**Hand-over note: visit to the archaeology team**

The team has opened the mouth of a long-sealed tunnel. Nobody may enter until roof and floor have been seen. They need a tethered exploration rover: a small remote-driven vehicle that carries cameras on the end of a cable. They want one for this season, then one a year for other sites.

What it has to do:
- Pass gaps 360 mm wide and 260 mm high. Overall length up to 1.3 m, cable excluded.
- Weigh under 10 kg without cable, so that one person can lower it in.
- Work 40 m in for 45 minutes at 0.2 m/s or more, up 15° slopes, with 20 N of cable drag.
- Pass over 40 mm stones and survive dropping off 40 mm steps.
- Send two live pictures in total darkness. The front one turns through at least 300° by remote control, and can be set 25° upward before a run to inspect the roof.
- The second picture shows the rover in its surroundings from behind, from 500 mm above the floor where the roof allows. It also turns through 300°, and 0.1 kg of instrument may ride with it.
- Stand dust, mud and dripping water. It won't be submerged.
- Stop driving at the console's button, with both pictures still live.
- Come out by its cable if it dies: 200 N of pull.

Their console is fixed. It sends commands over RS485, takes two composite video signals and can spare 0.6 A at 12.6 V. The rover runs on 12 V.

The maker is a small machining and sheet-metal workshop. It can't make moulds or dies for one unit, and one fitter builds the whole rover with hand tools.

# The design

## What the tunnel asks

I take 8.0 kg as the estimated mass, so the weight is 78.5 N. The drawn parts add up nearer 9 kg, which would raise the wheels' loads by an eighth.

- **Slope:** 20 N of weight (78.5 × sin 15°), 8 N of rolling drag (a tenth of the load) and 20 N of cable make 48 N. That is 12 N a wheel, or 0.9 N m at a 75 mm radius.
- **Turning on the spot:** the wheels scrub sideways as they drive. With a friction of 0.8 and a quarter of the weight, each grips with at most 0.8 × 19.6 = 15.7 N: 1.2 N m. A turn is brief, so this sizes the drives' current limit, and the slope their rating.
- **Step:** landing on two wheels at three times the weight gives 118 N a wheel.

## Choices that fix the layout

| Question | Chosen | Rejected, and why |
|---|---|---|
| Running gear | Four fixed, driven wheels, steered by skidding | Steered wheels: one 150 × 66 wheel swung 30° sweeps 132 mm. Two leave 96 of the 360 mm, and two 57 mm motors end to end need 114. Tracks: a thrown belt 40 m in ends the run. |
| Energy | Two packs on board; the cable shares the load | All by cable: the console spares 0.6 A, and with every drive at its limit the motors ask 8.9 A. |
| View from behind | Trailing arm that lifts | Fixed 500 mm mast: doesn't pass 260 mm. |
| Arm linkage | Two rods, 20 mm apart, as a parallelogram | Single rod: turns the picture by the full angle of lift, and the operator has to chase it. |

The body is a folded tub, 228 × 124 × 80 mm, between two 60 mm axle tubes. The tubes' undersides set the ground clearance: 75 − 30 = 45 mm.

## Wheels that don't hang on their motors

Each wheel has a 37 mm gearmotor of 131:1: 38 rpm and 1.17 N m rated, with current limited at 2.2 N m. With 168:1 the same motor would give 30 rpm, and the rover's 0.24 m/s at 12 V could sink to 0.24 × 9 / 12 = 0.18 as the packs run down. The tread's middle lies 60 mm outside the motor's face, so a landing would put 118 × 0.060 = 7 N m into the gearbox. Instead, a stub axle runs in two 6001 bearings, and the motor's shaft floats in its D-bore with 0.05 mm a side. It only turns the axle.

Motor, bearings and lip seal form a cartridge that slides into the tube and is held by two M8 screws. Two cartridges lie back to back in each tube.

The nylon wheels have 22 cleats, 7 mm high. Steel discs cover both sides. Their bolts clamp metal spacers rather than nylon, which swells in the damp.

## An arm that lifts, holds and gives way

The pivot stands 168 mm up. At 45°, 585 mm rods put the camera's axis at 168 + 414 − 7 = 575 mm. About 480 mm would reach the height, but a longer arm takes in more of the rover, and the length limit allows it.

About 0.3 kg at the head and 0.25 kg of rods at half length ask 1.7 + 0.7, say 2.5 N m, with the arm level. The head only translates, so the camera's direction doesn't change this. The motor gives 2.5 N m, and gears of 16 and 28 teeth raise it to 4.2 after losses.

A tolerance ring in the gear slips at 9 N m (8 to 10.5 with scatter). A drop at three times the static load makes 7.5 N m, so the loosest ring holds by only 0.5 N m, on an assumed factor: to be tested in the drop. A harder knock slips it. The 8 × 1 mm rod then sees 10.5 N m / 34.4 mm³ = 305 MPa, about half its yield. Where the rod meets its eye, the 5.9 mm spigot alone would see 10.5 N m / 20 mm³ = 520 MPa, and brazing softens the steel, so that joint is to be tested at 10.5 N m before release; if it yields, rod and spigot must be thicker. A potentiometer behind the clutch still reads the true angle after a slip.

## Two cameras that turn nearly all round

The rear camera sits beside the head at rod height. An upright axis would drive it into the rods, so it turns about a crosswise one. Camera and instrument ask about 0.13 N m of the 0.25 that a 12 mm gearmotor gives.

The front camera pans on a post through gears of 18 and 27 teeth, for 0.35 N m. A clamp bolt sets its tilt. Both leads are plain loops without slip rings, so pins stop each axis at 345°.

## How one workshop makes one

| Pieces | Material | Process, and what it asks |
|---|---|---|
| Tub, lid, gantry leg | 5052-H32, 2 and 3 mm | Laser and brake; the tub's seams are welded |
| Axle tubes, upright, tow and pan brackets | 6061-T6 | Sawn or milled, then welded; tubes are bored afterwards |
| Motor sleeves, bearing caps | 6061-T6 | Turned; fits made in one chucking |
| Stub axles, seal sleeves | Stainless 420 | Turned; sleeves hardened and ground |
| Wheels | PA6 | Turned from rod; straight grooves milled singly |
| Wheel discs | S235, 1.5 mm | Laser |
| Lift pinion and gear | 16MnCr5, 42CrMo4 | Hobbed, hardened, ground |
| Rods and eyes | 42CrMo4; tube of the rods' size is sold as 25CrMo4 | Sawn, turned, brazed |
| Head, lift housing, camera bracket | 6061-T6 | Milled; head and camera bracket are bored while still solid |
| Covers of the arm's drives, lamp housings, drip tray | PA12 | Printed from powder; no mould |

Motors, bearings, bushes, seals, packs, fan, camera modules, lamp panels and tolerance rings are bought. No piece needs a mould or die of its own, and screws, ties and pressed-in bushes suit one fitter with hand tools and a vice.

## Power, signals and water

Two 2.6 Ah packs hang outside on the right wall. They are charged and unplugged with the lid shut, but a new pack needs new ties, which run behind the wall. Each pack, and the cable's supply, enters through its own diode. A limiter on the board holds the cable's share to 0.55 A: the cable's resistance alone would let it grow from 0.6 A at 10.7 V to 0.6 × 3.2 / 1.5 = 1.3 A at 9 V, with 0.4 V lost in the diode. The console's stop loop feeds the motor relay's coil; cameras and lamps are on another rail. When the rover is hauled out, its motors generate up to 26 W, which a 50 W resistor takes.

The tether is 50 m long. An aramid cord takes its pull to an M5 pin: 200 N at mid-gap gives 200 × 25 / 4 = 1,250 N mm, about 200 MPa in the thread's core. A class 8.8 screw yields at 640, which leaves 440 for tightening. The pictures leave through a balun under the gantry's shelf; a second one, supplied with the tether, turns them back into composite video at the console.

Leads enter through pierced grommets and bushings. The fan blows in through a filter, a tray pours drips past the board, and four valves drain the floor.

## Building and reaching it

1. Weld the frame, bore the tubes, paint.
2. Build the cartridges on the bench. Draw each motor's plug through the tube's port, then slide the cartridge in.
3. Fit board and packs, then the arm with its drive, then the head.
4. Fit the pan unit, camera and lamps.
5. Connect the tether, close the lid, mount the wheels.

The lid rises 12 mm, then moves forward from under the gear hood. The lamps come off before the front cartridges' screws can be reached.

## Check against the brief

| Target | Verdict |
|---|---|
| 360 × 260 mm gap | Met: 324 over the axle ends; 229 high with the arm level and its camera turning |
| 1.3 m long | Met: 1,117 mm, rear camera turned backward |
| Under 10 kg | Not shown yet: 8.0 kg assumed, about 9 kg by the drawn parts, and the board's components and the arm's release come on top; to be added up, then weighed |
| 40 m in | Met: 50 m tether |
| 0.2 m/s | Met at 12 V by the sum, to be tested: 0.63 rev/s × 0.471 m = 0.30 m/s at 12 V and rated torque. At 9 V, the least that the cameras' converter takes, and with the slope's 0.9 N m, voltage and load are both about a quarter lower, and so is the speed: 0.22 m/s. A 9 kg rover's 0.97 N m and the driver's voltage drop lower it further, so 0.2 isn't shown there: it has to be worked out from the motor's curve, and if it falls short, the wheels need stronger motors with a lower ratio, since a lower ratio alone also cuts the 1.17 N m |
| 15° with 20 N | Torque met, 0.9 of 1.17 N m, or 0.97 at 9 kg; it needs a grip of 0.63, to be tested in mud |
| 45 minutes | Met on nominal capacity: 5.2 Ah / 5.6 A = 0.93 h, or 56 min, at rated torque; to be tested with cold or worn packs |
| 40 mm stones | Met between the wheels, 45 mm clear; climbing them is to be tested |
| 40 mm drop | To be tested |
| Two pictures in the dark | Infrared LEDs in both cameras, and two lamps; how far they light a dark tunnel is to be tested |
| 300° each | Met: 345° |
| Roof view, 25° | Met: 30° |
| Rear view from 500 mm | Met: 575 mm |
| 0.1 kg instrument | Met by the torque with it on: 2.5 of 4.2 N m for the lift, 0.13 of 0.25 for the swivel; there is no mount, so it is strapped to the camera |
| Dust, mud, drips | To be tested |
| Stop with live pictures | Met on the level by the circuit, whose relay cuts only the motors; to be tested, since the board's components aren't drawn yet. On 15° it isn't shown that the rover stands: 20 − 8 = 12 N, or 0.23 N m a wheel, has only motor drag against it. That drag has to be measured; if it is less, the wheels need brakes |
| 200 N haul-out | Met at the tow pin; to be tested on the whole rover. Missed if it dies with the arm up, since motor drag holds the camera at 575 mm and the gap is 260. The lift needs a release held shut by the cable's supply alone, so that unplugging this before the haul lets the arm sink slowly; where it uncouples the gears, and what slows the arm, have to be worked out. The camera may then drag on the floor |
| Console and 12 V | Met by the circuit: RS485 for commands, composite video from the balun at the console, and at most 0.55 of the 0.6 A; to be tested, since the board's components aren't drawn yet |

Weak spots, all open but the first:
- The front camera can't look down. Level, it passes 3.5 mm above the wheels.
- With the motors' power off, only motor drag holds the arm: 1.2 N mm × 2,625 = 3.1 N m against 2.5. The 1.2 is assumed and has to be measured; if it is too low, the lift needs a brake that the release also frees.
- With the arm low, the rear camera can strike the floor. Only the controller prevents it. The upright's low stop, now at −12°, would have to act at −3°, where the turning camera clears a flat floor by 12 mm; steps and crests have to be worked out.
- The wheels have neither encoders nor brakes, which leaves the stop on a slope unsettled.
- The wheel and lift motors, limit switches and brake resistor have the same plug, so their leads are marked and checked before power is on; each axis is then jogged once. The switches and the resistor should get plugs of their own on the board.

The model below lacks the arm's release. I won't pass it for building until that is settled. The board's current limiter and the console's balun aren't drawn in it either; both must be in place before the first run.

design.py (build123d, millimetres) builds the pieces and their assembly, and ends with product, the parts list, where each made piece names the folder of its shop programs. Its other words: bodies: what moves as one, the first standing still; joins: how the copies of a body hold; joints: a tree, each at 0 in the pose drawn; flexible: thin and springy; stops: copies that meet at the end of a range; loops: pins that close a linkage; couples: gears, screws, belts and cables; followers: pushed along until they touch; rolls: how it runs on the floor; cables: drawn only; order: each copy with the way it comes from, and how far; show: about six seconds of the product at work; along: threaded on before the wire is fixed; yearly: how many are made in a year; spec: the ratings, loads, sizes and flows of such a product; drives: what moves each axis; tools: tool points with their payload. Part 1 of 4:

FILE: design.py
"""Tethered tunnel rover: four driven wheels, a panning camera in front, a second camera on a trailing parallelogram arm."""
import math
from collections import namedtuple

from build123d import *

# Sizes are given in the rover's own frame, x forward from the rear axle and y to the left; WORLD turns it to drive away along +y.
# Stations ending in _S are measured outward from the centre plane.

# ---- Fits and threads
LEAD = 0.3  # lead-in on shaft ends and bores
PLAY = 0.04  # running fit, off the shaft
SLIP = 0.02  # locating fit
PRESS, BUSH_PRESS, RUBBER_PRESS = 0.02, 0.03, 0.2  # interference of pins, of bronze bushes (s7 in H7) and of rubber parts
END_FLOAT = 0.3  # of a gear between its bushes
COUPLING_PLAY = 0.05  # a side, in a D-bore that takes only torque from a motor's shaft
PITCH = {2: 0.4, 2.5: 0.45, 3: 0.5, 4: 0.7, 5: 0.8, 6: 1, 8: 1.25}
CLEAR = {2: 2.2, 2.5: 2.9, 3: 3.4, 4: 4.5, 5: 5.5, 6: 6.6, 8: 9}
CORE = {2: 1.6, 2.5: 2.05, 3: 2.5, 4: 3.3, 5: 4.2, 6: 5, 8: 6.8}
SUNK = 2.24  # head of an ISO 10642 screw, in diameters
CORNER_R = 4.5  # milled inside corners

# ---- Wheels
WHEEL_D, WHEEL_W, WHEEL_S, WHEELBASE = 150, 66, 89, 288
AXLE_Z = WHEEL_D / 2
CLEATS, CLEAT_H, GROOVE_W = 22, 7, 11.5
GROOVE_R = 2.8  # the grooves' square ends keep a cutter's radius
RIM_W, RIM_R = 4, 2
DISC_D, DISC_T, DISC_PLAY = 125, 1.5, 0.4
WHEEL_BOLT_R, WHEEL_BOLT_L = 45, 75
WHEEL_TURNS = (38, 6, 150, 95)  # rear right, rear left, front right, front left
WHEEL_CAVITY_D, WEB_T, DISC_BORE = 122, 5, 54
WEB_Z = WHEEL_W - DISC_T - WEB_T
WHEEL_SPACER_D, WHEEL_SPACER_BORE, WHEEL_SPACER_L = 10, 7, WHEEL_W - 2 * DISC_T  # from disc to disc, so that the bolts clamp no nylon
WHEEL_SPACER_HOLE = 10.8  # in the web, with room for the nylon to swell

# ---- Chassis
TUBE_D, TUBE_L = 60, 172
TUBE_WALL, TUBE_BORE = 4, 54.4
CLAMP_S, CLAMP_ANGLE, CLAMP_SPOT_D, CLAMP_SPOT = (23, 38), 10, 14, 1
TUBE_PORT_D, WELD_VENT_D = 14, 5
SHEET_T, SHEET_R, CORNER_GAP = 2, 2, 0.2
TUB_L, TUB_W, TUB_H, TUB_Z, TUB_FLANGE = WHEELBASE - TUBE_D, 124, 80, 48, 20
TUB_X = WHEELBASE / 2
EAR_H, RELIEF = 36, 0.5  # the side walls' ears lie on the tubes
LID_L, LID_W, LID_R, LID_GAP = 232, 120, 3, 3
LID_Z = TUB_Z + TUB_H + LID_GAP
LID_SCREWS = [(x, y) for x in (-105, 0, 105) for y in (-50, 50)]
GASKET_T, GASKET_SIDE, GASKET_END, GASKET_HOLE = 4, 18, 10, 8  # drawn free; the lid squeezes it by a quarter, down to the standoffs
STANDOFF_D = {3: 4.2, 5: 7.1}  # self-clinching standoffs
CLINCH_D = 5.4  # self-clinching nut M4
FAN, FAN_T, FAN_PITCH, FAN_OPENING, FILTER_T = 70, 15, 61.5, 62, 3  # 70 mm fan
FAN_SCREWS = [(x * FAN_PITCH / 2, y * FAN_PITCH / 2) for x in (-1, 1) for y in (-1, 1)]
TRAY, TRAY_WALL, TRAY_RIM, TRAY_H, TRAY_POST_D, TRAY_SPOUT = 72, 1.5, 5, 12, 9, (16, 12, 46)  # drip tray under the fan; its spout: x, width, end
DRAINS = [(x, y) for x in (-98, 98) for y in (-46, 46)]  # in the corners of the floor
DRAIN_HOLE, DRAIN_R, UMBRELLA = 3, 5, (16, 1.5)  # an umbrella valve under each lets water out and none in
RESISTOR_X, RESISTOR_Z, RESISTOR, RESISTOR_FOOT, RESISTOR_TAGS = 98, 72, (49, 14.2, 14.8), (9, 28, 2), 70  # 50 W brake resistor, cooled by the left wall
RESISTOR_SCREWS = [(side * 39.7 / 2, side * 21.4 / 2) for side in (-1, 1)]
GUARD_WIRE, GUARD_RINGS = 1.6, (12, 22, 32, 42, 52, 62)
GROMMET_D, GROMMET_Z, REAR_GROMMET_Y, FRONT_GROMMET_Y, MEMBRANE_T = 14, 115, 32, 24, 1
SWITCH_X, SWITCH_Z, SWITCH_CUTOUT = 88, 110, (19.2, 12.9)  # rocker switch
VENTS, VENT_X, VENT_Z, VENT_PITCH, VENT_W, VENT_H = 10, 180, 95, 7, 3, 36
VENT_FILTER = (76, 44, 3)
PACK_L, PACK_T, PACK_H, PACK_Z, PACK_X = 57, 20, 77, 92, (144, 211)  # three 18650 cells of 18.4 x 65 side by side, over the protection board in the foot
PACK_TOP_R, PACK_FOOT_R, PACK_TOE_R, CELL_PITCH, PACK_CREASE = 2.5, 14, 9, 18.5, (6, 1.2)  # the wrap sinks in between the cells: radius, depth
SLING_W, SLING_DROP, SLING_R = 52, 35, 24
PACK_GROMMETS, PACK_GROMMET_D, PACK_WIRE_D, PACK_WIRE_PITCH = [(175, 116), (180, 103)], 8, 2, 2.6  # one for each pack's two wires, high above the axles
PACK_COUPLER, PACK_COUPLER_X = (24, 11, 6), 8  # XT30 plug and socket in a white boot, on top of each pack and this far toward the other
TIE_W, TIE_T, TIE_SLOT = 4, 1.2, (2, 5)
DECK_TIE_AT, DECK_TIE_LEAN, DECK_TIE_APART, DECK_TIE_TAIL = (-10, -17, 119), 57, 2.6, 22  # round the lift's two leads, over the rear tube; its tail hangs back and down
SLOT_SEAL = (4.5, 7.5, 1)  # sealant that fills each slot round its tie and spreads so far outside

# ---- Wheel drive cartridges
GEARBOX_D, MOTOR_BOSS_D, MOTOR_BOSS_L, MOTOR_PCD = 37, 12, 6, 31  # 37 mm gearmotor
MOTOR_SHAFT_D, MOTOR_SHAFT_L, MOTOR_FLAT = 6, 21, 2.5
WHEEL_MOTOR = (27, 34, 30)  # gearbox length, can diameter, can length
CARTRIDGE_D, REGISTER_D, REGISTER_L, CAP_SCREW_R = TUBE_BORE - 0.2, 48, 2, 21.5
SLEEVE_S, MOTOR_S, CAP_S, SLEEVE_BORE = 14, 62, 66, 37.5
MOTOR_SCREW_SEAT = (6.5, 1.8)  # counterbore: the pilot centres the motor, not its screws
BEARING_BORE, BEARING_D, BEARING_W = 12, 28, 8  # 6001
SPACER_L, SPACER_BORE = 17, 23
BEARING_S = (CAP_S + SPACER_L, CAP_S + 2 * SPACER_L + BEARING_W)
SHOULDER_S, BEARING_FLOAT = BEARING_S[1] + BEARING_W, 0.1  # the cap's bore is so much deeper than its bearings and spacers
SEAL_S, SEAL_BORE, SEAL_D, SEAL_W = 117, 16, 24, 5  # lip seal 16 x 24 x 5
SEAL_LEAD = (1, 2.5)  # the cone that opens the lip as the cap goes on: 22 degrees, from 14 across
RING_S, RING_D, RING_CORD, RING_GROOVE = 80, 52, 1.5, 2  # O-ring 52 x 1.5
CAP_FLANGE, NOSE_D, NOSE_S, NOSE_BORE = 2, 34, 123.5, 18
AXLE_S, AXLE_HEAD_D, AXLE_SOCKET = 68.5, 16, 16
AXLE_D_BORE_L, CHIP_ROOM_D = 9, 6.6  # the D-bore slides on the motor's shaft; the room behind it takes the broach's chips and the shaft's tip
# The axle nut, at 12 N m, clamps disc, hub, seal sleeve, inner rings and inner spacer against the axle's head; the bearing seat ends this far short of the hub.
HUB_GAP = 0.5
HUB_S, HUB_BORE, HUB_D, HUB_FLANGE_D, HUB_FLANGE_T, HUB_SCREW_R = 126, 10, 20, 46, 5, 17
PIN_S, PIN_D, PIN_L, PIN_SLOT = 130, 3, 18, (3.1, 6.5)
THREAD_S, AXLE_END_S, RELIEF_D, RELIEF_W = 150, 162, 6.3, 2.65
HUB_L = WHEEL_S + WHEEL_W - DISC_T - HUB_S

# ---- Arm
PIVOT_X, PIVOT_Z, ROD_Y, ROD_GAP, ARM_L = -4, 168, -52, 20, 585
ARM_POSE, ARM_LOW, ARM_HIGH = 5, -12, 47  # the stops lie 2 degrees beyond the working range
LOW_STOP, HIGH_STOP = (15, 4), (16.5, 3.5)  # lugs of the upright, under the lower rod and over the upper: reach along the rod, thickness at the tip
LOW_STOP_FOOT = (-6, 3, -40)  # rear, front and underside, from the upper pivot
ROD_D, ROD_WALL = 8, 1
EYE_D, EYE_W, EYE_TAIL, EYE_NECK, EYE_BEVEL, SPIGOT_D, SPIGOT_L = 13, 8, 7, 8, 3, 5.9, 20
JOURNAL_D, BUSH_D, BUSH_L, BUSH_FLANGE_D, BUSH_FLANGE_T = 6, 8, 4, 12, 1  # bronze bushes 6 x 8
FORK_W, EYE_BUSH_L, PIVOT_SLEEVE_L, PIVOT_HOLE = 10.2, 10, 10.15, 4.1
UPRIGHT_X, UPRIGHT_T, UPRIGHT_TOP, UPRIGHT_R, UPRIGHT_EDGE_R = (-13, 22), 5, 186, 4, 1.5
RIB_W, RIB_Z, HOUSING_SCREW_Z = 8, 130, (136, 149)
HOUSING_DOWELS, HOUSING_DOWEL_D, HOUSING_DOWEL_L = [(22.5, -3.5), (22.5, -25.5)], 3, 12  # from the upper pivot; they hold the housing's bushes in line with the upright's
FORK_Y = (ROD_Y - FORK_W / 2, ROD_Y + FORK_W / 2)
MODULE, BACKLASH = 0.8, 0.06
LIFT_TEETH, LIFT_FACE, LIFT_ANGLE = (16, 28), 7.5, 35
LIFT_CENTRES = MODULE * sum(LIFT_TEETH) / 2
LIFT_X, LIFT_Z = LIFT_CENTRES * math.cos(math.radians(LIFT_ANGLE)), LIFT_CENTRES * math.sin(math.radians(LIFT_ANGLE))
LIFT_MOTOR = (24, 24.4, 18)  # gearbox length, can diameter, can length
HOUSING_R, HOUSING_T, HOUSING_PLATE, HOUSING_FOOT, HOUSING_STEP, HOUSING_BLOCK, HOUSING_REAR = 19, 21, 12.2, 6, -14, -8.5, -7
HOUSING_PILLAR = (19.3, 0, 3.5)  # left standing beside the gears for the upper dowel: rear, top, radius at its foot
LIFT_MOTOR_Y = FORK_Y[1] + HOUSING_T
SQUARE, SQUARE_D, LIFT_COLLAR, LIFT_JOURNAL_L = 6.5, 8.5, (18, 1.5), 5
LIFT_RING = (14, 15.5, 12)  # tolerance ring between shaft and gear, the arm's slip clutch: bore, outside, width
LIFT_HUB_D, LIFT_GEAR_L, HUB_ROOM = 19.5, 12.5, (20.5, 5)  # the gear's hub covers the ring and runs in a recess of the housing
SENSOR_D, SENSOR_T, SENSOR_TAB, SENSOR_ROTOR_D, SENSOR_POCKET = 11, 2.8, (7, 9), 6.5, 3  # hollow-shaft potentiometer, sunk in the housing under the motor
SENSOR_SHAFT_D, SENSOR_FLAT, SENSOR_SHAFT_L = 4, 1.5, 3  # the flatted tip of the lift shaft
PINION_JOURNAL_D, PINION_BUSH_D, PINION_BOSS_R = 10, MOTOR_BOSS_D, 7.5  # a bronze bush 10 x 12 on each side of the teeth
LIMIT = (6.5, 5.8, 12.8)  # subminiature microswitch
LIMIT_PITCH, LIMIT_PLUNGER, LIMIT_PLUNGER_Z, LIMIT_TRAVEL = 6.5, 2.2, 3, 2
LIMIT_TIPS = [(7.4, -5), (7.9, -ROD_GAP - 2.3)]  # down and up, from the upper pivot
COVER_WALL, COVER_END_Y, COVER_PORT = 1.5, 19.5, (-5, -5)
HOOD_ROWS = [(-56.5, -13, 32, 22.5, 3), (-50, -15.5, 34, 28, 3), (-42, -16, 36.5, 32, 2.5), (-32, -13, 38, 34, 2), (-22, -10, 38, 34, 2)]  # y; rear, front and top from the upper pivot; wall
HOOD_FOOT, HOOD_SHOULDER, HOOD_SCREW, HOOD_BOSS = (-7, -19), 10, (-43.2, -12.5), (6, 11)  # foot at the rear and at the front
HOOD_SLOT = (-2, 19, 55)  # passes the upper rod and its stop: front, top there, and the slope at which its top runs out through the wall
LEG_T, SHELF_Z, LEG_SCREWS, LEG_FOOT = 3, 183, [(42, 112), (56, 112)], (64, 102, 121)
STRIP_X, STRIP_Y, STRIP_WAYS, STRIP_PITCH, STRIP_HOLES, STRIP = 4.5, 39.5, 4, 6.35, 32, (22, 38, 7, 13)
BALUN_AT, BALUN = (2, 45), (16, 12, 26)

# ---- Head, from its upper pivot
HEAD_X, HEAD_Y, HEAD_Z, HEAD_R, HEAD_BACK = (-15, 10), (-60, -30), (-40, 8), 4, -10.5
SWIVEL_X, SWIVEL_Z, SWIVEL_MOTOR_Y = -7, -32, -40
MICRO_D, MICRO_L, MICRO_SHAFT_D, MICRO_SHAFT_L, MICRO_FLAT, MICRO_FLAT_FROM = 12, 30, 3, 9.5, 1, 3.8  # 12 mm planetary gearmotor
MICRO_BOSS, MICRO_PCD, MICRO_THREAD_L, MICRO_WALL = (5, 1), 9, 3, 1.5  # two M2 in its face hold it to a wall
SPINDLE_D, SPINDLE_FLANGE, SPINDLE_D_BORE_L, SPINDLE_BORE = 10, (12, 1.5), 7, 4
SWIVEL_BUSH_D, SWIVEL_BUSH_FLANGE_D = 13, 15  # bronze bush 10 x 13
SWIVEL_RING = (8.5, SPINDLE_D, 5)  # tolerance ring between spindle and bracket
BRACKET_Y, BRACKET_T, BRACKET_HUB, BRACKET_HUB_L, BRACKET_TOP = (-28.8, -3), 5, 14, 15, 38
BRACKET_SOCKET, BRACKET_SLOT_W = 11.5, 6.5
STOP_PIN_D, STOP_PIN_L = 2, 10  # spring pins, ISO 8752
SWIVEL_STOP, SWIVEL_STOP_OUT = (14, -5), 3.5  # the pin in the head, from the swivel axis
STOP_WEB, STOP_NOTCH = 1.5, (3, 10, 18.5, 2.8)  # it meets a web in the bracket's edge, left by a notch: depth, bottom, top, radius
ARM_CAMERA_Y, ARM_CAMERA_Z = -15, 25  # height above the swivel axis
CAP_ROWS = [(0, 3, 5.5, 12.5, 14.5), (5, 2.5, 4.5, 12, 13.5), (10, 1.5, 2.5, 10, 11), (12.5, 0.5, 1, 7, 7.5)]  # depth, centre and half axes of the motor cap
CAP_SCREW_X, CAP_SCREW_Z, CAP_SEAT, CAP_SOLE = -1, 11.5, 3.3, -7.6  # from the swivel axis; the sole lies above the head's, which takes the ground
ARM_TIES, SPLICE_AT, SPLICE_L, SPLICE_D, ARM_LEAD_D = (28, 335, 523, 559), 541, 30, 17, 3.5
ARM_LEAD_DROP, CAP_PORT_Y = (ROD_D + ARM_LEAD_D) / 2 + 0.25, -66.5

# ---- Cameras
CAMERA_D, CAMERA_L, CASE_L, CAMERA_NOSE_R = 26, 88, 59, 2.5
TAIL_D, TAIL_ANGLE, TAIL_T, CASE_BORE, CAMERA_LEAD_R = 10, 30, 9, 19, 7.7
CAMERA_LEAD_D, LEAD_HOLE_D, LEAD_SLEEVE_L = 2.5, 3.4, 7
CAMERA_THREAD, CAMERA_PITCH, CAMERA_THREAD_L, THREAD_RELIEF = 23, 1, 7, 2
WINDOW_D, WINDOW_T, LIP_D, LIP_T = 20, 2, 18, 2
MODULE_L, MODULE_FLANGE, MODULE_KEY, LENS = 36, 2, (3, 2), (10, 16.5)
LIGHT_SEAL = (6.5, 11, 2)  # foam between lens and window, drawn free and squeezed by a quarter: bore, outside, thickness
CAMERA_SEAM = 0.2  # left for sealant when the hood has clamped the module's flange

# ---- Front camera unit and lamps
PAN_X, PAN_POSE, TILT_UP = 325, -9, 30  # the tilt ends at level, so that the camera always pans clear of the front wheels
PAN_TEETH, PAN_FACE = (18, 27), 5
PAN_CENTRES = MODULE * sum(PAN_TEETH) / 2
PAN_BASE_X, PAN_BASE_W, PAN_BASE_Z, PAN_BASE_FOOT = (-14, 32), 30, 117, 54
PAN_WINDOW = (3, 63, 84)  # back, bottom, top
SADDLE_W, SADDLE_END = 22, (1, 103)  # the bracket is narrower at the tube, for a 3 mm weld beside the cartridge screws and lamps
PAN_CASE_H, PAN_COVER_T, PAN_R, PAN_NECK_H = 10, 3, 4, 9
PAN_FLOOR_T, PAN_BOSS_D, PAN_MOTOR_DROP = 3.3, 16, 3.5  # the motor hangs on a boss under the case, below the pinion's lower bush
PAN_BUSH_L, PINION_CAP = 3, (11, 1)  # the pinion runs in a bush 10 x 13 in the case and a bush 6 x 8 in the cover, under a cap
PAN_LEAD_NOTCH = (71, 81)  # in the bracket's right side, from its window to the room beside the saddle: bottom, top
PAN_SCREWS = [(x, y) for x in (-10.5, 28.5) for y in (-11.5, 11.5)]
PAN_DOWELS, DOWEL_D, DOWEL_L = [(13, -12), (13, 12)], 2.5, 18
PAN_COLLAR_D, PAN_RING = 9, (5, JOURNAL_D, 6)  # tolerance ring between spindle and post
PAN_STOP_R, PAN_STOP_TURN, POST_STOP_Z, POST_STOP_DEPTH = 15, 30, 2.5, 5  # a pin in the post's back meets one that stands in the cover, both turned clear of the pinion's bush
POST_D, POST_Z, POST_H, POST_SOCKET = 22, 133.5, 43, 11
POST_FRONT, POST_BACK, POST_FOOT, POST_NOTCH = 9, -9.5, 10, (-5, 14, 28)
TILT_X, TILT_Z, TRUNNION_D, TRUNNION_L, TRUNNION_Y, TILT_TAIL = 2, 33, 10, 12, -5.3, 12
STUD_D, STUD_L, STUD_DEPTH, THIN_NUT_T, POST_SLOT_W, POST_RELIEF_Z = 5, 20, 5, 2.5, 5.2, 36.5  # the slot's ends stop the tilt; the relief passes the lock nut
POST_LEAD_Z, POST_LEAD_D, POST_LEAD_MOUTHS = 25, 4, (5, 7)  # mouths at back and front
GUIDE_BORE, GUIDE_L, GUIDE_X = 3, 24, 7.5  # the camera's lead slides in this black tube as it tilts
LAMP_W, LAMP_X, LAMP_Z, LAMP_WALL = 47, (2, 32), (52, 108), 3
LAMP_SCREWS = [(6, 59), (6, 91)]
PANEL, PANEL_Z, EMITTER_D = (45, 52, 1.6), 76, 28
PANEL_SCREWS = [(y, z) for y in (-19, 19) for z in (-20, 20)]
NOSE_W, NOSE_Z, NOSE_SCREW_Z = 18, (52, 114), (59, 104)

# ---- Tow bracket, from the rear axle
TOW_W, TOW_X, TOW_WEB_X, TOW_JAW, TOW_Z, TOW_PIN_X = 26, -53, -36, (-9, 16.1), (-17, 23), -47
TOW_SPACER = (8, 25)  # the pin is tightened onto it
TOW_STRAP = (24, 30, 34)  # front end, underside, top
TETHER_D, TETHER_X, TETHER_Z, PAIR_D = 5.5, -62, 79, 1.4
CORD_D, CORD_Z = 1.6, 70  # the tether's aramid cord, whose eye lies round the tow spacer

# ---- Leads through the end walls
PORTS = {  # way into the tub along x; y, z
    "rear right": (1, -REAR_GROMMET_Y, GROMMET_Z), "rear left": (1, REAR_GROMMET_Y, GROMMET_Z), "rear tube": (1, 0, AXLE_Z),
    "front right": (-1, -FRONT_GROMMET_Y, GROMMET_Z), "front left": (-1, FRONT_GROMMET_Y, GROMMET_Z), "front tube": (-1, 0, AXLE_Z)}
WALL_LEADS = {  # port; place in it, to the left and up; diameter
    "lift": ("rear right", 2, 2.5, 3), "low limit": ("rear right", -1, 3, 1.6), "high limit": ("rear right", -3, 1, 1.6), "arm": ("rear right", 1.2, -2, ARM_LEAD_D),
    "lift angle": ("rear right", -2.9, -2.1, 2), "supply": ("rear left", 1.5, -2, TETHER_D), "tether": ("rear left", -3, 1, 4), "video": ("rear left", 1, 3.2, 3),
    "camera": ("front left", -2, 0, CAMERA_LEAD_D), "pan": ("front right", 2, 0, 2.5),
    **{f"{end} {name}": (f"{end} tube", side * 2.5, 1.5, 3) for end in ("rear", "front") for name, side in (("right", -1), ("left", 1))},
    **{(f"{name} lamp", pole): (f"front {name}", side * 2.5 + pole * 1.2, 0, 1.8) for name, side in (("right", -1), ("left", 1)) for pole in (-1, 1)}}

# ---- Service loops in the tub
WHEEL_LOOP_R, WHEEL_LOOP_TOP = 10, 120
FAN_LEAD_Y, FAN_COIL_AT, FAN_COIL_R, FAN_COIL_PITCH, FAN_COIL_QUARTERS = 24, (201, 6, 119), 16, 14, 8  # ahead of the drip tray

# ---- Controller board
BOARD_L, BOARD_W, BOARD_T, BOARD_R, BOARD_RISE, BOARD_HOLE, PACK_PIN_HOLE = 190, 76, 1.6, 2, 16, 3.2, 1.7
BOARD_SCREWS = [(x, y) for x in (-90, 0, 90) for y in (-33, 33)]
PLUG_PITCH, PLUG_W, PLUG_H = {"XH": 2.5, "VH": 3.96}, {"XH": 5.8, "VH": 8.5}, {"XH": 9.8, "VH": 16.5}  # JST
PLUGS = {  # series, ways, x, y, turn
    "rear right": ("XH", 2, -84, -8, 90), "rear left": ("XH", 2, -84, 8, 90),
    "front right": ("XH", 2, 84, -8, 90), "front left": ("XH", 2, 84, 8, 90),
    "lift": ("XH", 2, -78, -31, 0), "low limit": ("XH", 2, -68, -31, 0), "high limit": ("XH", 2, -58, -31, 0), "arm": ("XH", 8, -40, -31, 0),
    "tether": ("XH", 4, -76, 31, 0), "video": ("XH", 3, -62, 31, 0), "supply": ("VH", 2, -50, 30, 180), "switch": ("XH", 5, -32, 31, 0),
    "fan": ("XH", 3, 53, 31, 0), "left lamp": ("XH", 3, 65, 31, 0), "camera": ("XH", 3, 77, 31, 0),
    "pan": ("XH", 6, 61, -31, 0), "right lamp": ("XH", 3, 78, -31, 0), "rear pack": ("VH", 2, 10, -30, 0), "front pack": ("VH", 2, 21, -30, 0),
    "lift angle": ("XH", 3, -82, -20, 90), "brake": ("XH", 2, 10, 31, 0)}

X, Y, Z = Vector(1, 0, 0), Vector(0, 1, 0), Vector(0, 0, 1)
UP, DOWN = (Align.CENTER, Align.CENTER, Align.MIN), (Align.CENTER, Align.CENTER, Align.MAX)
CUT = Mode.SUBTRACT
Drilling = namedtuple("Drilling", "at along d depth how blind sink")


# ---------------------------------------------------------------- Features that many pieces share

def polar(radius, angle, z=0):
    return Vector(radius * math.cos(math.radians(angle)), radius * math.sin(math.radians(angle)), z)


def thirds(radius, z, start=0):
    return [polar(radius, start + k * 120, z) for k in range(3)]


def holes(places, along, d, depth, how="drill", blind=False, sink=0):
    """Holes of one size: drilled, flat-bottomed, reamed, bored or tapped. Fitting holes get a lead-in."""
    return [Drilling(Vector(at), along, d, depth, how, blind, sink or (d + 2 * LEAD) * (how in ("ream", "bore"))) for at in places]


def drill(drillings):
    for hole in drillings:
        with Locations(Plane(hole.at, z_dir=hole.along)):
            Cylinder(hole.d / 2, hole.depth, align=UP, mode=CUT)
            if hole.blind and hole.how == "tap":
                Cylinder(CORE[hole.d] / 2, hole.depth + 2 * PITCH[hole.d], align=UP, mode=CUT)
            if hole.blind and hole.how == "ream":
                Cylinder(hole.d / 2 - 0.1, hole.depth + 1, align=UP, mode=CUT)
            if hole.sink:
                Cone(hole.sink / 2, hole.d / 2, (hole.sink - hole.d) / 2, align=UP, mode=CUT)


def half_section(outside, inside=(), leads=None):
    """Half section of a turned piece from its (diameter, end) steps, with the outer corners chamfered; leads gives a corner its own (radial, axial) chamfer."""
    def wall(steps):
        return [p for (d, end), start in zip(steps, [0, *(s[1] for s in steps)]) for p in ((d / 2, start), (d / 2, end))]

    corners, points = wall(outside) + wall(inside or [(0, outside[-1][1])])[::-1], []
    for before, (r, z), after in zip(corners[-1:] + corners, corners, corners[1:] + corners[:1]):
        a, b = (Vector(before) - Vector(r, z)).normalized(), (Vector(after) - Vector(r, z)).normalized()
        radial, axial = (leads or {}).get((2 * r, z), (LEAD, LEAD))
        if r and radial and b.cross(a).Z > 0:
            points += [(r + way.X * radial, z + way.Y * axial) for way in (a, b)]
        else:
            points.append((r, z))
    with BuildSketch(Plane.XZ) as section:
        Polygon(*points, align=None)
    return section.sketch


def ring_groove(root_d, outer_d, z, width):
    with Locations((0, 0, z)):
        add(Solid.make_cylinder(max(root_d, outer_d) / 2, width) - Solid.make_cylinder(min(root_d, outer_d) / 2, width), mode=CUT)


def rounded_polygon(corners, plane):
    """A polygon from (u, v) or (u, v, corner radius)."""
    with BuildSketch(plane) as shape:
        Polygon(*[c[:2] for c in corners], align=None)
        for u, v, radius in (c for c in corners if len(c) > 2):
            fillet(shape.vertices().sort_by_distance((u, v, 0))[0], radius)
    return shape.sketch


def across(y):
    """The plane at y on which x and z read as they are; it faces the right side."""
    return Plane.XZ.offset(-y)


def tip_d(teeth):
    return MODULE * (teeth + 2)


def cut_teeth(teeth, z, face):
    """Cuts involute teeth of 20 degrees into a blank; one tooth lies on x."""
    pitch_r = MODULE * teeth / 2
    base_r, root_r, out_r = pitch_r * math.cos(math.radians(20)), pitch_r - 1.25 * MODULE, pitch_r + 1.2 * MODULE

    def involute(r):
        return math.sqrt(max(r / base_r, 1) ** 2 - 1) - math.acos(min(base_r / r, 1))

    def flank(r, side):
        return polar(r, side * math.degrees(math.pi / teeth / 2 + BACKLASH / 2 / pitch_r + involute(r) - involute(pitch_r)))

    with BuildSketch(Plane.XY.offset(z)) as gap:
        with BuildLine():
            for side in (-1, 1):
                ThreePointArc(flank(base_r, side), flank((base_r + out_r) / 2, side), flank(out_r, side))
                Line(flank(base_r, side), flank(root_r, side))
            for r in (root_r, out_r):
                Line(flank(r, -1), flank(r, 1))
        make_face()
    extrude([gap.sketch.face().rotate(Axis.Z, (k + 0.5) * 360 / teeth) for k in range(teeth)], face, dir=Z, mode=CUT)


def shaft_flat(at, z=0):
    """What a flat takes off a shaft, seen along it."""
    with BuildSketch(Plane.XY.offset(z)) as flat, Locations((at, 0)):
        Rectangle(2 * MOTOR_SHAFT_D, 4 * MOTOR_SHAFT_D, align=(Align.MIN, Align.CENTER))
    return flat.sketch


def d_bore(d, flat, play):
    """Broached to a motor's flatted shaft."""
    with BuildSketch() as bore:
        Circle(d / 2 + play)
        add(shaft_flat(flat + play), mode=CUT)
    return bore.sketch


def motor_bore():
    """Floats on a 37 mm gearmotor's shaft, along it and across."""
    return d_bore(MOTOR_SHAFT_D, MOTOR_FLAT, COUPLING_PLAY)


def turned(section, drillings=()):
    with BuildPart() as piece:
        revolve(section, Axis.Z)
        drill(drillings)
    return piece.part


def plate(outline, thickness, drillings=()):
    with BuildPart() as piece:
        extrude(outline, thickness, dir=Z)
        drill(drillings)
    return piece.part


# ---------------------------------------------------------------- Chassis

TUB_BEND = SHEET_R + SHEET_T
EAR_L = TUBE_D / 2 - math.sqrt((TUBE_D / 2) ** 2 - (EAR_H / 2) ** 2)
TIE_SLOTS = [(x + side * (PACK_L + TIE_T) / 2, PACK_Z) for x in PACK_X for side in (-1, 1)]
DRAIN_HOLES = [Vector(x, y) + p for x, y in DRAINS for p in (Vector(), *thirds(DRAIN_R, 0, 90 * (y > 0) - 90 * (y < 0)))]


def side_wall(side):
    """A side wall between its bends, in x and z of the tub."""
    with BuildSketch() as wall:
        with Locations((0, TUB_BEND)):
            Rectangle(TUB_L - 2 * TUB_BEND, RELIEF, align=UP[1:])
        with Locations((0, TUB_BEND + RELIEF)):
            Rectangle(TUB_L, TUB_H - 2 * TUB_BEND - RELIEF, align=UP[1:])
        with Locations((0, AXLE_Z - TUB_Z)):
            Rectangle(TUB_L + 2 * EAR_L - 2, EAR_H + 4)
            with GridLocations(WHEELBASE, 0, 2, 1):
                Circle(TUBE_D / 2, mode=CUT)
        with Locations((-TUB_X, -TUB_Z)):
            if side < 0:
                with Locations(*TIE_SLOTS):
                    Rectangle(*TIE_SLOT, mode=CUT)
                with Locations(*PACK_GROMMETS):
                    Circle(PACK_GROMMET_D / 2, mode=CUT)
            else:
                with Locations(*LEG_SCREWS):
                    Circle(CLINCH_D / 2, mode=CUT)
                with Locations((SWITCH_X, SWITCH_Z)):
                    Rectangle(*SWITCH_CUTOUT, mode=CUT)
                with Locations((RESISTOR_X, RESISTOR_Z)), Locations(*RESISTOR_SCREWS):
                    Circle(CLEAR[3] / 2, mode=CUT)
                with Locations((VENT_X, VENT_Z)), GridLocations(VENT_PITCH, 0, VENTS, 1):
                    SlotOverall(VENT_H, VENT_W, rotation=90, mode=CUT)
    return wall.sketch


def end_wall(grommet_y):
    """An end wall above its bend, in y and z of the tub; it follows the side walls and their flanges all round, a seam's width away."""
    half, low, high, radius = TUB_W / 2 - SHEET_T - CORNER_GAP, TUB_BEND + RELIEF, TUB_H - SHEET_T - CORNER_GAP, SHEET_R - CORNER_GAP
    with BuildSketch() as wall:
        with Locations((0, TUB_BEND)):
            Rectangle(TUB_W - 2 * TUB_BEND, RELIEF, align=UP[1:])
            Rectangle(TUB_W - 2 * TUB_FLANGE - 2 * CORNER_GAP, TUB_H - TUB_BEND, align=UP[1:])
        add(rounded_polygon([(-half, low), (half, low), (half, high, radius), (-half, high, radius)], Plane.XY))
        with Locations((0, AXLE_Z - TUB_Z)):
            Circle(TUBE_PORT_D / 2, mode=CUT)
        with Locations((-grommet_y, GROMMET_Z - TUB_Z), (grommet_y, GROMMET_Z - TUB_Z)):
            Circle(GROMMET_D / 2, mode=CUT)
    return wall.sketch


def bend_quarter(plane, radius, thickness, length):
    """A 90 degree bend about the plane's normal, from its x to its y."""
    with BuildSketch(plane) as quarter:
        Circle(radius + thickness)
        Circle(radius, mode=CUT)
        Rectangle(radius + thickness, radius + thickness, align=Align.MIN, mode=Mode.INTERSECT)
    extrude(quarter.sketch, length / 2, both=True)


def make_tub():
    """Its corner seams, up the walls and along the flanges, and its bend reliefs are welded shut when the tubes are welded on."""
    floor_l, floor_w = TUB_L - 2 * TUB_BEND, TUB_W - 2 * TUB_BEND
    with BuildPart() as tub:
        Box(floor_l, floor_w, SHEET_T, align=UP)
        for side, grommet_y in ((-1, REAR_GROMMET_Y), (1, FRONT_GROMMET_Y)):
            bend_quarter(Plane((0, side * floor_w / 2, TUB_BEND), -Z, X * side), SHEET_R, SHEET_T, floor_l)
            extrude(side_wall(side).moved(across(side * TUB_W / 2).location), SHEET_T, dir=Y * -side)
            bend_quarter(Plane((0, side * floor_w / 2, TUB_H - TUB_BEND), Y * side, X * side), SHEET_R, SHEET_T, TUB_L)
            with Locations((0, side * (TUB_W - TUB_FLANGE - TUB_BEND) / 2, TUB_H)):
                Box(TUB_L, TUB_FLANGE - TUB_BEND, SHEET_T, align=DOWN)
            bend_quarter(Plane((side * floor_l / 2, 0, TUB_BEND), -Z, Y * -side), SHEET_R, SHEET_T, floor_w)
            extrude(end_wall(grommet_y).moved(Plane.YZ.offset(side * TUB_L / 2).location), SHEET_T, dir=X * -side)
        drill(holes([(x, y, TUB_H) for x, y in LID_SCREWS], -Z, STANDOFF_D[5], SHEET_T))
        drill(holes(BOARD_SCREWS, Z, STANDOFF_D[3], SHEET_T) + holes(DRAIN_HOLES, Z, DRAIN_HOLE, SHEET_T))
    return tub.part


CLAMP_WAY = Vector(math.cos(math.radians(CLAMP_ANGLE)), 0, math.sin(math.radians(CLAMP_ANGLE)))
CLAMP_PLACES = [CLAMP_WAY * TUBE_D / 2 + Y * side * s for side in (-1, 1) for s in CLAMP_S]
TUBE_CLAMP_HOLES = holes(CLAMP_PLACES, -CLAMP_WAY, CLAMP_SPOT_D, CLAMP_SPOT, "flat", True) + holes(CLAMP_PLACES, -CLAMP_WAY, CLEAR[8], TUBE_WALL + 1)
# The small hole vents the weld round the pan bracket or the tow bracket.
TUBE_HOLES = holes([X * TUBE_D / 2], -X, WELD_VENT_D, TUBE_WALL + 1) + holes([X * -TUBE_D / 2], X, TUBE_PORT_D, TUBE_WALL + 2)
TUBE_BORES = [hole for side in (-1, 1) for hole in holes([Y * side * TUBE_L / 2], Y * -side, TUBE_BORE, TUBE_L / 2 - SLEEVE_S + 2, "bore", True, TUBE_BORE + 1.6)]


def make_axle_tube():
    with BuildPart() as tube:
        with BuildSketch(Plane.XZ):
            Circle(TUBE_D / 2)
            Circle(TUBE_D / 2 - TUBE_WALL, mode=CUT)
        extrude(amount=TUBE_L / 2, both=True)
        drill(TUBE_BORES + TUBE_CLAMP_HOLES + TUBE_HOLES)
    return tube.part


def lid_outline():
    with BuildSketch() as lid:
        RectangleRounded(LID_L, LID_W, LID_R)
        Circle(FAN_OPENING / 2, mode=CUT)
        with Locations(*LID_SCREWS):
            Circle(CLEAR[5] / 2 + 0.25, mode=CUT)
        with Locations(*FAN_SCREWS):
            Circle(CLEAR[4] / 2, mode=CUT)
    return lid.sketch


def make_lid():
    return plate(lid_outline(), SHEET_T)


def make_drip_tray():
    """Hangs under the fan on its screws, catches what drips through and pours it out beside the board"""
    spout_x, spout_w, spout_end = TRAY_SPOUT
    with BuildPart() as tray:
        for floor, inset, mode in ((0, 0, Mode.ADD), (TRAY_WALL, TRAY_WALL, CUT)):
            with BuildSketch(Plane.XY.offset(floor)):
                RectangleRounded(TRAY - 2 * inset, TRAY - 2 * inset, 4 - inset)
                with Locations((spout_x, 0)):
                    Rectangle(spout_w - 2 * inset, spout_end, align=UP[1:])
            extrude(amount=TRAY_RIM, mode=mode)
        with Locations(*FAN_SCREWS):
            Cylinder(TRAY_POST_D / 2, TRAY_H, align=UP)
        drill(holes(FAN_SCREWS, Z, CLEAR[4], TRAY_H))
    return tray.part


def gasket_outline():
    with BuildSketch() as gasket:
        RectangleRounded(LID_L - 2, LID_W - 2, LID_R)
        RectangleRounded(LID_L - 2 - 2 * GASKET_END, LID_W - 2 - 2 * GASKET_SIDE, 2 * LID_R, mode=CUT)
        with Locations(*LID_SCREWS):
            Circle(GASKET_HOLE / 2, mode=CUT)
    return gasket.sketch


def make_gasket():
    return plate(gasket_outline(), GASKET_T)


def tow_outline():
    front, under, top = TOW_STRAP
    with BuildSketch(Plane.XZ) as tow:
        add(rounded_polygon([(front, under), (front, top, 2), (-18, top, 20), (TOW_WEB_X, TOW_Z[1], 10), (TOW_X, TOW_Z[1], 2), (TOW_X, TOW_JAW[1]), (TOW_WEB_X, TOW_JAW[1], CORNER_R),
                             (TOW_WEB_X, TOW_JAW[0], CORNER_R), (TOW_X, TOW_JAW[0]), (TOW_X, TOW_Z[0], 2), (0, TOW_Z[0]), (0, under)], Plane.XY))
        Circle(TUBE_D / 2, mode=CUT)
    return tow.sketch


TOW_HOLES = holes([(TOW_PIN_X, 0, TOW_Z[1])], -Z, CLEAR[5], TOW_Z[1] - TOW_JAW[1]) + holes([(TOW_PIN_X, 0, TOW_Z[0])], Z, 5, TOW_JAW[0] - TOW_Z[0], "tap")


def make_tow_bracket():
    with BuildPart() as tow:
        extrude(tow_outline(), TOW_W / 2, both=True)
        drill(TOW_HOLES)
    return tow.part


def leg_outline():
    """The gantry leg below its bend, in x and z."""
    (rear, front), (toe, under, over), top = UPRIGHT_X, LEG_FOOT, SHELF_Z - 2 * LEG_T
    with BuildSketch() as leg:
        add(rounded_polygon([(rear, top), (rear, under - 4), (front, under - 4), (front + 4, under), (toe, under, 4), (toe, over, 4), (front, over, 6), (front, top)], Plane.XY))
        with Locations((0, AXLE_Z)):
            Circle(TUBE_D / 2 + 1, mode=CUT)
        with Locations(*LEG_SCREWS):
            Circle(CLEAR[4] / 2, mode=CUT)
    return leg.sketch


LEG_W, LEG_X = UPRIGHT_X[1] - UPRIGHT_X[0], sum(UPRIGHT_X) / 2
SHELF_L = TUB_W / 2 - LEG_T - COVER_END_Y - 0.5
SHELF_HOLES = holes([(STRIP_X, STRIP_Y + side * STRIP_HOLES / 2 - TUB_W / 2, SHELF_Z) for side in (-1, 1)], -Z, 3, LEG_T, "tap")


def make_gantry_leg():
    with BuildPart() as leg:
        extrude(leg_outline().moved(Plane.XZ.location), LEG_T, dir=Y)
        bend_quarter(Plane((LEG_X, -LEG_T, SHELF_Z - 2 * LEG_T), Y, X), LEG_T, LEG_T, LEG_W)
        with Locations((LEG_X, -LEG_T, SHELF_Z)):
            Box(LEG_W, SHELF_L, LEG_T, align=(Align.CENTER, Align.MAX, Align.MAX))
        drill(SHELF_HOLES)
    return leg.part


def board_outline():
    with BuildSketch() as board:
        RectangleRounded(BOARD_L, BOARD_W, BOARD_R)
        with Locations(*BOARD_SCREWS):
            Circle(BOARD_HOLE / 2, mode=CUT)
        with Locations(*[(x, y) for series, _, x, y, _ in PLUGS.values() if series == "VH"]), GridLocations(PLUG_PITCH["VH"], 0, 2, 1):
            Circle(PACK_PIN_HOLE / 2, mode=CUT)
    return board.sketch


def make_controller_board():
    return plate(board_outline(), BOARD_T)


# ---------------------------------------------------------------- Wheels and their drives

SLEEVE_WALL_Z, SLEEVE_L, MOTOR_PILOT = MOTOR_S - SLEEVE_S, CAP_S - SLEEVE_S, MOTOR_BOSS_D + SLIP
SLEEVE_HOLES = (holes(thirds(MOTOR_PCD / 2, SLEEVE_L), -Z, *MOTOR_SCREW_SEAT, "flat", True) + holes(thirds(MOTOR_PCD / 2, SLEEVE_L), -Z, CLEAR[3], CAP_S - MOTOR_S)
                + holes(thirds(CAP_SCREW_R, SLEEVE_L, 60), -Z, 3, 9.5, "tap", True) + holes([(CARTRIDGE_D / 2, 0, s - SLEEVE_S) for s in CLAMP_S], -X, 8, 9, "tap"))


def sleeve_section():
    end = SLEEVE_L + REGISTER_L - 0.2
    return half_section([(CARTRIDGE_D, end)], [(SLEEVE_BORE, SLEEVE_WALL_Z), (MOTOR_PILOT, SLEEVE_L), (REGISTER_D, end)], {(CARTRIDGE_D, 0): (1, 1)})


def make_motor_sleeve():
    return turned(sleeve_section(), SLEEVE_HOLES)


CAP_FLANGE_Z, CAP_L = TUBE_L / 2 - CAP_S, NOSE_S - CAP_S
CAP_HOLES = holes(thirds(CAP_SCREW_R, 0, 60), Z, CLEAR[3], CAP_FLANGE_Z + CAP_FLANGE)
RING_Z = RING_S - CAP_S - RING_GROOVE / 2


def cap_section():
    return half_section([(REGISTER_D - PLAY, REGISTER_L), (CARTRIDGE_D, CAP_FLANGE_Z), (TUBE_D - 0.5, CAP_FLANGE_Z + CAP_FLANGE), (NOSE_D, CAP_L)],
                        [(BEARING_D, SHOULDER_S + BEARING_FLOAT - CAP_S), (SEAL_D, SEAL_S + SEAL_W - CAP_S), (NOSE_BORE, CAP_L)], {(BEARING_D, 0): (0.5, 1), (NOSE_D, CAP_L): (1, 1)})


def make_bearing_cap():
    with BuildPart() as cap:
        revolve(cap_section(), Axis.Z)
        ring_groove(RING_D, TUBE_D, RING_Z, RING_GROOVE)
        drill(CAP_HOLES)
    return cap.part


def bearing_spacer_section():
    return half_section([(BEARING_D - 0.2, SPACER_L)], [(SPACER_BORE, SPACER_L)])


def make_bearing_spacer():
    return turned(bearing_spacer_section())


SEAL_SLEEVE_L = HUB_S - SHOULDER_S


def inner_spacer_section():
    return half_section([(SEAL_BORE, SPACER_L)], [(BEARING_BORE + SLIP, SPACER_L)])


def make_inner_spacer():
    return turned(inner_spacer_section())


def seal_sleeve_section(stock=0):
    """stock is what grinding takes off each diameter."""
    outside, bore, (radial, axial), half = SEAL_BORE + stock, BEARING_BORE + SLIP - stock, SEAL_LEAD, stock / 2
    leads = {(outside, SEAL_SLEEVE_L): (radial + half, axial * (1 + half / radial)), **{corner: (LEAD + half, LEAD + half) for corner in ((outside, 0), (bore, 0), (bore, SEAL_SLEEVE_L))}}
    return half_section([(outside, SEAL_SLEEVE_L)], [(bore, SEAL_SLEEVE_L)], leads)


def make_seal_sleeve():
    """The lip seal runs on its hardened and ground face, and the hub is clamped against its end."""
    return turned(seal_sleeve_section())


AXLE_L, AXLE_SEAT_END, D_BORE_PILOT = AXLE_END_S - AXLE_S, HUB_S - HUB_GAP - AXLE_S, 2 * MOTOR_FLAT
AXLE_SOCKET_HOLE = holes([(0, 0, 0)], Z, D_BORE_PILOT, AXLE_SOCKET, "flat", True, MOTOR_SHAFT_D + 2 * (COUPLING_PLAY + LEAD))
AXLE_HOLES = holes([(HUB_BORE / 2, 0, PIN_S - AXLE_S)], -X, PIN_D - PRESS, HUB_BORE, "ream")


def axle_section():
    return half_section([(AXLE_HEAD_D, BEARING_S[0] - AXLE_S), (BEARING_BORE, AXLE_SEAT_END), (HUB_BORE - PLAY, THREAD_S - AXLE_S), (8, AXLE_L)],
                        leads={(8, AXLE_L): (0.9, 0.9), (BEARING_BORE, AXLE_SEAT_END): (LEAD, 0.8)})


def make_stub_axle():
    """Only its two ball bearings locate it; the motor's shaft floats in its D-bore and only turns it."""
    with BuildPart() as axle:
        revolve(axle_section(), Axis.Z)
        ring_groove(RELIEF_D, HUB_BORE, THREAD_S - AXLE_S, RELIEF_W)
        drill(AXLE_SOCKET_HOLE + AXLE_HOLES + holes([Z * AXLE_D_BORE_L], Z, CHIP_ROOM_D, AXLE_SOCKET - AXLE_D_BORE_L))
        extrude(motor_bore(), AXLE_D_BORE_L, mode=CUT)
    return axle.part


HUB_FLANGE_Z = HUB_L - WEB_T - HUB_FLANGE_T
HUB_HOLES = holes(thirds(HUB_SCREW_R, HUB_L - WEB_T, 90), -Z, 4, HUB_FLANGE_T, "tap")


def hub_section():
    return half_section([(HUB_D, HUB_FLANGE_Z), (HUB_FLANGE_D, HUB_L - WEB_T), (HUB_D - 0.1, HUB_L)], [(HUB_BORE, HUB_L)])


def make_hub():
    with BuildPart() as hub:
        revolve(hub_section(), Axis.Z)
        Box(HUB_FLANGE_D, *PIN_SLOT, align=UP, mode=CUT)
        drill(HUB_HOLES)
    return hub.part


WHEEL_BOLTS = [X * side * WHEEL_BOLT_R for side in (-1, 1)]

WHEEL_HOLES = (holes(thirds(HUB_SCREW_R, WEB_Z + WEB_T, 90), -Z, CLEAR[4], WEB_T, sink=4 * SUNK + 0.4)
               + holes([at + Z * (WEB_Z + WEB_T) for at in WHEEL_BOLTS], -Z, WHEEL_SPACER_HOLE, WEB_T))


def wheel_section():
    seat = DISC_D + DISC_PLAY
    section = half_section([(WHEEL_D, WHEEL_W)], [(seat, DISC_T), (WHEEL_CAVITY_D, WEB_Z), (HUB_D, WEB_Z + WEB_T), (seat, WHEEL_W)], {(WHEEL_D, WHEEL_W): (0, 0), (WHEEL_D, 0): (0.8, 0.8)})
    return section.face().fillet_2d(RIM_R, [section.vertices().sort_by_distance((WHEEL_D / 2, 0, WHEEL_W))[0]])


def groove_outline():
    """One groove between two cleats, on its floor."""
    return rounded_polygon([(-GROOVE_W / 2, -GROOVE_W), (GROOVE_W / 2, -GROOVE_W), (GROOVE_W / 2, WHEEL_W - RIM_W, GROOVE_R), (-GROOVE_W / 2, WHEEL_W - RIM_W, GROOVE_R)], Plane.YZ.offset(WHEEL_D / 2 - CLEAT_H))


def make_wheel():
    groove = Solid.extrude(groove_outline().face(), X * 2 * CLEAT_H)
    with BuildPart() as wheel:
        revolve(wheel_section(), Axis.Z)
        with PolarLocations(0, CLEATS):
            add(groove, mode=CUT)
        drill(WHEEL_HOLES)
    return wheel.part


def disc_outline(bore):
    with BuildSketch() as disc:
        Circle(DISC_D / 2)
        Circle(bore / 2, mode=CUT)
        with Locations(*WHEEL_BOLTS):
            Circle(CLEAR[6] / 2, mode=CUT)
    return disc.sketch


def make_outer_disc():
    return plate(disc_outline(CLEAR[8]), DISC_T)


def make_inner_disc():
    return plate(disc_outline(DISC_BORE), DISC_T)


def wheel_spacer_section():
    return half_section([(WHEEL_SPACER_D, WHEEL_SPACER_L)], [(WHEEL_SPACER_BORE, WHEEL_SPACER_L)])


def make_wheel_spacer():
    return turned(wheel_spacer_section())


# ---------------------------------------------------------------- Arm and its drive; the upright, housing and gear hood have their origin on the upper pivot

UPRIGHT_Y = FORK_Y[0] - UPRIGHT_T
RIB_X = UPRIGHT_X[1] - PIVOT_X - RIB_W / 2
HOUSING_SCREWS = [(RIB_X, z - PIVOT_Z) for z in HOUSING_SCREW_Z]
LIMIT_SCREWS = [(x + LIMIT_PLUNGER + LIMIT[0] - 2, z + LIMIT_PLUNGER_Z - LIMIT[2] / 2 + side * LIMIT_PITCH / 2) for x, z in LIMIT_TIPS for side in (-1, 1)]
UPRIGHT_HOLES = (holes([(0, FORK_Y[0], 0)], -Y, BUSH_D, UPRIGHT_T, "ream") + holes([(0, FORK_Y[0], -ROD_GAP)], -Y, PIVOT_HOLE, UPRIGHT_T)
                 + holes([(LIFT_X, FORK_Y[1], LIFT_Z)], -Y, PINION_BUSH_D, BUSH_L, "bore", True) + holes([(LIFT_X, FORK_Y[1], LIFT_Z)], -Y, PINION_JOURNAL_D + 0.5, BUSH_L + 1, "flat", True)
                 + holes([(x, FORK_Y[1], z) for x, z in HOUSING_SCREWS], -Y, 4, 11, "tap", True) + holes([(x, FORK_Y[0], z) for x, z in LIMIT_SCREWS], -Y, 2, 3, "tap", True)
                 + holes([(x, FORK_Y[1], z) for x, z in HOUSING_DOWELS], -Y, HOUSING_DOWEL_D - PRESS, HOUSING_DOWEL_L / 2, "ream", True))
EYE_ROOM_R = LIFT_CENTRES - PINION_BOSS_R


def upright_outline():
    rear, front, top, axle = UPRIGHT_X[0] - PIVOT_X, UPRIGHT_X[1] - PIVOT_X, UPRIGHT_TOP - PIVOT_Z, AXLE_Z - PIVOT_Z
    with BuildSketch(across(UPRIGHT_Y)) as upright:
        add(rounded_polygon([(rear, axle + 22), (front, axle + 22), (front, top, UPRIGHT_R), (rear, top, UPRIGHT_R)], Plane.XY))
        with Locations((-PIVOT_X, axle)):
            Circle(TUBE_D / 2, mode=CUT)
    return upright.sketch


def beside_rod(angle, along, above, drop=0):
    """A point in x and z, along a rod that is raised by angle and above its axis; drop is that of the rod's pivot."""
    point = polar(along, 180 - angle) + polar(above, 90 - angle)
    return point.X, point.Y - drop


def rib_outline():
    """The rib that carries the housing; its top turns back into the boss for the pinion's outer bush, and on over the upper rod as its stop. The lower rod's stop stands apart."""
    low, high, rear, front = RIB_Z - PIVOT_Z, LIFT_Z + PINION_BOSS_R, RIB_X - RIB_W / 2, RIB_X + RIB_W / 2
    (up, up_t), (down, down_t), (heel, toe, sole), touch = HIGH_STOP, LOW_STOP, LOW_STOP_FOOT, ROD_D / 2
    tip = beside_rod(ARM_HIGH, up, touch + up_t)
    with BuildSketch(across(FORK_Y[0])) as rib:
        add(rounded_polygon([(0, 0), (LIFT_X, LIFT_Z), (LIFT_X, high), (tip[0] + high - tip[1], high, 2), beside_rod(ARM_HIGH, up, touch), beside_rod(ARM_HIGH, 0, touch)], Plane.XY))
        add(rounded_polygon([beside_rod(ARM_LOW, 0, -touch, ROD_GAP), beside_rod(ARM_LOW, down, -touch, ROD_GAP), (*beside_rod(ARM_LOW, down, -touch - down_t, ROD_GAP), 3),
                             (heel, sole, 3), (toe, sole, 2), (toe, -ROD_GAP - touch)], Plane.XY))
        with Locations((0, 0), (0, -ROD_GAP)):
            Circle(EYE_ROOM_R, mode=CUT)
        add(rounded_polygon([(rear, low, 2), (front, low), (front, high, PINION_BOSS_R), (LIFT_X, high), (LIFT_X, LIFT_Z), (rear, LIFT_Z)], Plane.XY))
        with Locations((LIFT_X, LIFT_Z)):
            Circle(PINION_BOSS_R)
        fillet(rib.vertices().sort_by_distance((rear, LIFT_Z - PINION_BOSS_R, 0))[0], CORNER_R)
    return rib.sketch


def upright_rim(face):
    """The edges of the upright's face that don't lie on the tube."""
    return [edge for edge in face.outer_wire().edges() if edge.geom_type == GeomType.LINE or edge.radius < TUBE_D / 4]


def make_upright():
    with BuildPart() as upright:
        extrude(upright_outline(), UPRIGHT_T, dir=Y)
        fillet(upright_rim(upright.faces().sort_by(Axis.Y)[0]), UPRIGHT_EDGE_R)
        extrude(rib_outline(), FORK_W, dir=Y)
        drill(UPRIGHT_HOLES)
    return upright.part


HOUSING_FRONT, HOUSING_BOTTOM = RIB_X + RIB_W / 2, HOUSING_SCREWS[0][1] - RIB_W / 2 - 0.5
PLATE_Y = LIFT_MOTOR_Y - HOUSING_PLATE
LIFT_BUSH_Y, SENSOR_Y = PLATE_Y + HUB_ROOM[1], LIFT_MOTOR_Y - SENSOR_POCKET
LIFT_MOTOR_SCREWS = [(LIFT_X + p.X, LIFT_Z + p.Y) for p in thirds(MOTOR_PCD / 2, 0, LIFT_ANGLE)]
HOUSING_HOLES = (holes([(0, LIFT_BUSH_Y, 0)], Y, BUSH_D, LIFT_MOTOR_Y - LIFT_BUSH_Y, "ream") + holes([(LIFT_X, PLATE_Y, LIFT_Z)], Y, PINION_BUSH_D, HOUSING_PLATE, "ream")
                 + holes([(x, PLATE_Y, z) for x, z in LIFT_MOTOR_SCREWS], Y, CLEAR[3], HOUSING_PLATE) + holes([(0, FORK_Y[1], -ROD_GAP)], Y, 4, HOUSING_FOOT, "tap")
                 + holes([(x, FORK_Y[1], z) for x, z in HOUSING_SCREWS], Y, CLEAR[4], HOUSING_FOOT) + holes([(HOUSING_FRONT, *HOOD_SCREW)], -X, 3, 6, "tap", True)
                 + holes([(x, FORK_Y[1], z) for x, z in HOUSING_DOWELS], Y, HOUSING_DOWEL_D + SLIP, HOUSING_DOWEL_L / 2 + 1, "ream", True))


def housing_outline():
    reach = math.hypot(LIFT_X - HOUSING_REAR, LIFT_Z)
    touch = Vector(LIFT_X, LIFT_Z) + polar(HOUSING_R, 180 + math.degrees(math.asin(LIFT_Z / reach) - math.acos(HOUSING_R / reach)))
    with BuildSketch(across(FORK_Y[1])) as housing:
        add(rounded_polygon([(touch.X, touch.Y), (HOUSING_REAR, 0, 10), (HOUSING_REAR, -ROD_GAP - 6, 5), (HOUSING_FRONT - RIB_W, HOUSING_BOTTOM, 4), (HOUSING_FRONT, HOUSING_BOTTOM, 3), (HOUSING_FRONT, LIFT_Z)], Plane.XY))
        with Locations((LIFT_X, LIFT_Z)):
            Circle(HOUSING_R)
        fillet(housing.vertices().sort_by_distance((HOUSING_FRONT, 0, 0))[0], CORNER_R)
    return housing.sketch


def gear_room():
    """What is milled out of the housing for the gears."""
    (rear, top, radius), far = HOUSING_PILLAR, 2 * GEARBOX_D
    with BuildSketch(across(FORK_Y[1])) as room:
        Circle(tip_d(LIFT_TEETH[1]) / 2 + 1)
        add(rounded_polygon([(-far, HOUSING_BLOCK), (rear, HOUSING_BLOCK, radius), (rear, top, 2), (HOUSING_FRONT, top, 2), (HOUSING_FRONT, -far), (far, -far), (far, far), (-far, far)], Plane.XY))
    return room.sketch


def hub_room():
    with BuildSketch(across(PLATE_Y)) as room:
        Circle(HUB_ROOM[0] / 2)
    return room.sketch


def sensor_outline(play=0, length=SENSOR_TAB[1]):
    """The potentiometer, whose tab keeps it from turning; or its pocket, which runs on as the way for its lead."""
    with BuildSketch(across(SENSOR_Y)) as sensor:
        Circle(SENSOR_D / 2 + play)
        Rectangle(SENSOR_TAB[0] + 2 * play, length, align=DOWN[1:])
    return sensor.sketch


def sensor_pocket():
    return sensor_outline(0.1, ROD_GAP)


def housing_step():
    return rounded_polygon([(-GEARBOX_D, HOUSING_STEP), (-GEARBOX_D, -2 * GEARBOX_D), (2 * GEARBOX_D, -2 * GEARBOX_D), (2 * GEARBOX_D, HOUSING_STEP)], across(LIFT_MOTOR_Y))


def make_lift_housing():
    with BuildPart() as housing:
        extrude(housing_outline(), HOUSING_T, dir=Y)
        extrude(gear_room(), HOUSING_T - HOUSING_PLATE, dir=Y, mode=CUT)
        extrude(hub_room(), HUB_ROOM[1], dir=Y, mode=CUT)
        extrude(housing_step(), HOUSING_T - HOUSING_FOOT, dir=-Y, mode=CUT)
        extrude(sensor_pocket(), SENSOR_POCKET, dir=Y, mode=CUT)
        drill(HOUSING_HOLES)
    return housing.part


LIFT_SHAFT_Y = UPRIGHT_Y - 0.2
SQUARE_Z = ROD_Y - EYE_W / 2 - LIFT_SHAFT_Y + 0.1
LIFT_SEAT_Z = SQUARE_Z + EYE_W + LIFT_COLLAR[1]
LIFT_GEAR_Y, LIFT_TIP_Z = LIFT_SHAFT_Y + LIFT_SEAT_Z, LIFT_SEAT_Z + LIFT_RING[2] + LIFT_JOURNAL_L
LIFT_SHAFT_L = LIFT_TIP_Z + SENSOR_SHAFT_L
LIFT_SHAFT_HOLE = holes([(0, 0, 0)], Z, 3, 7, "tap", True)
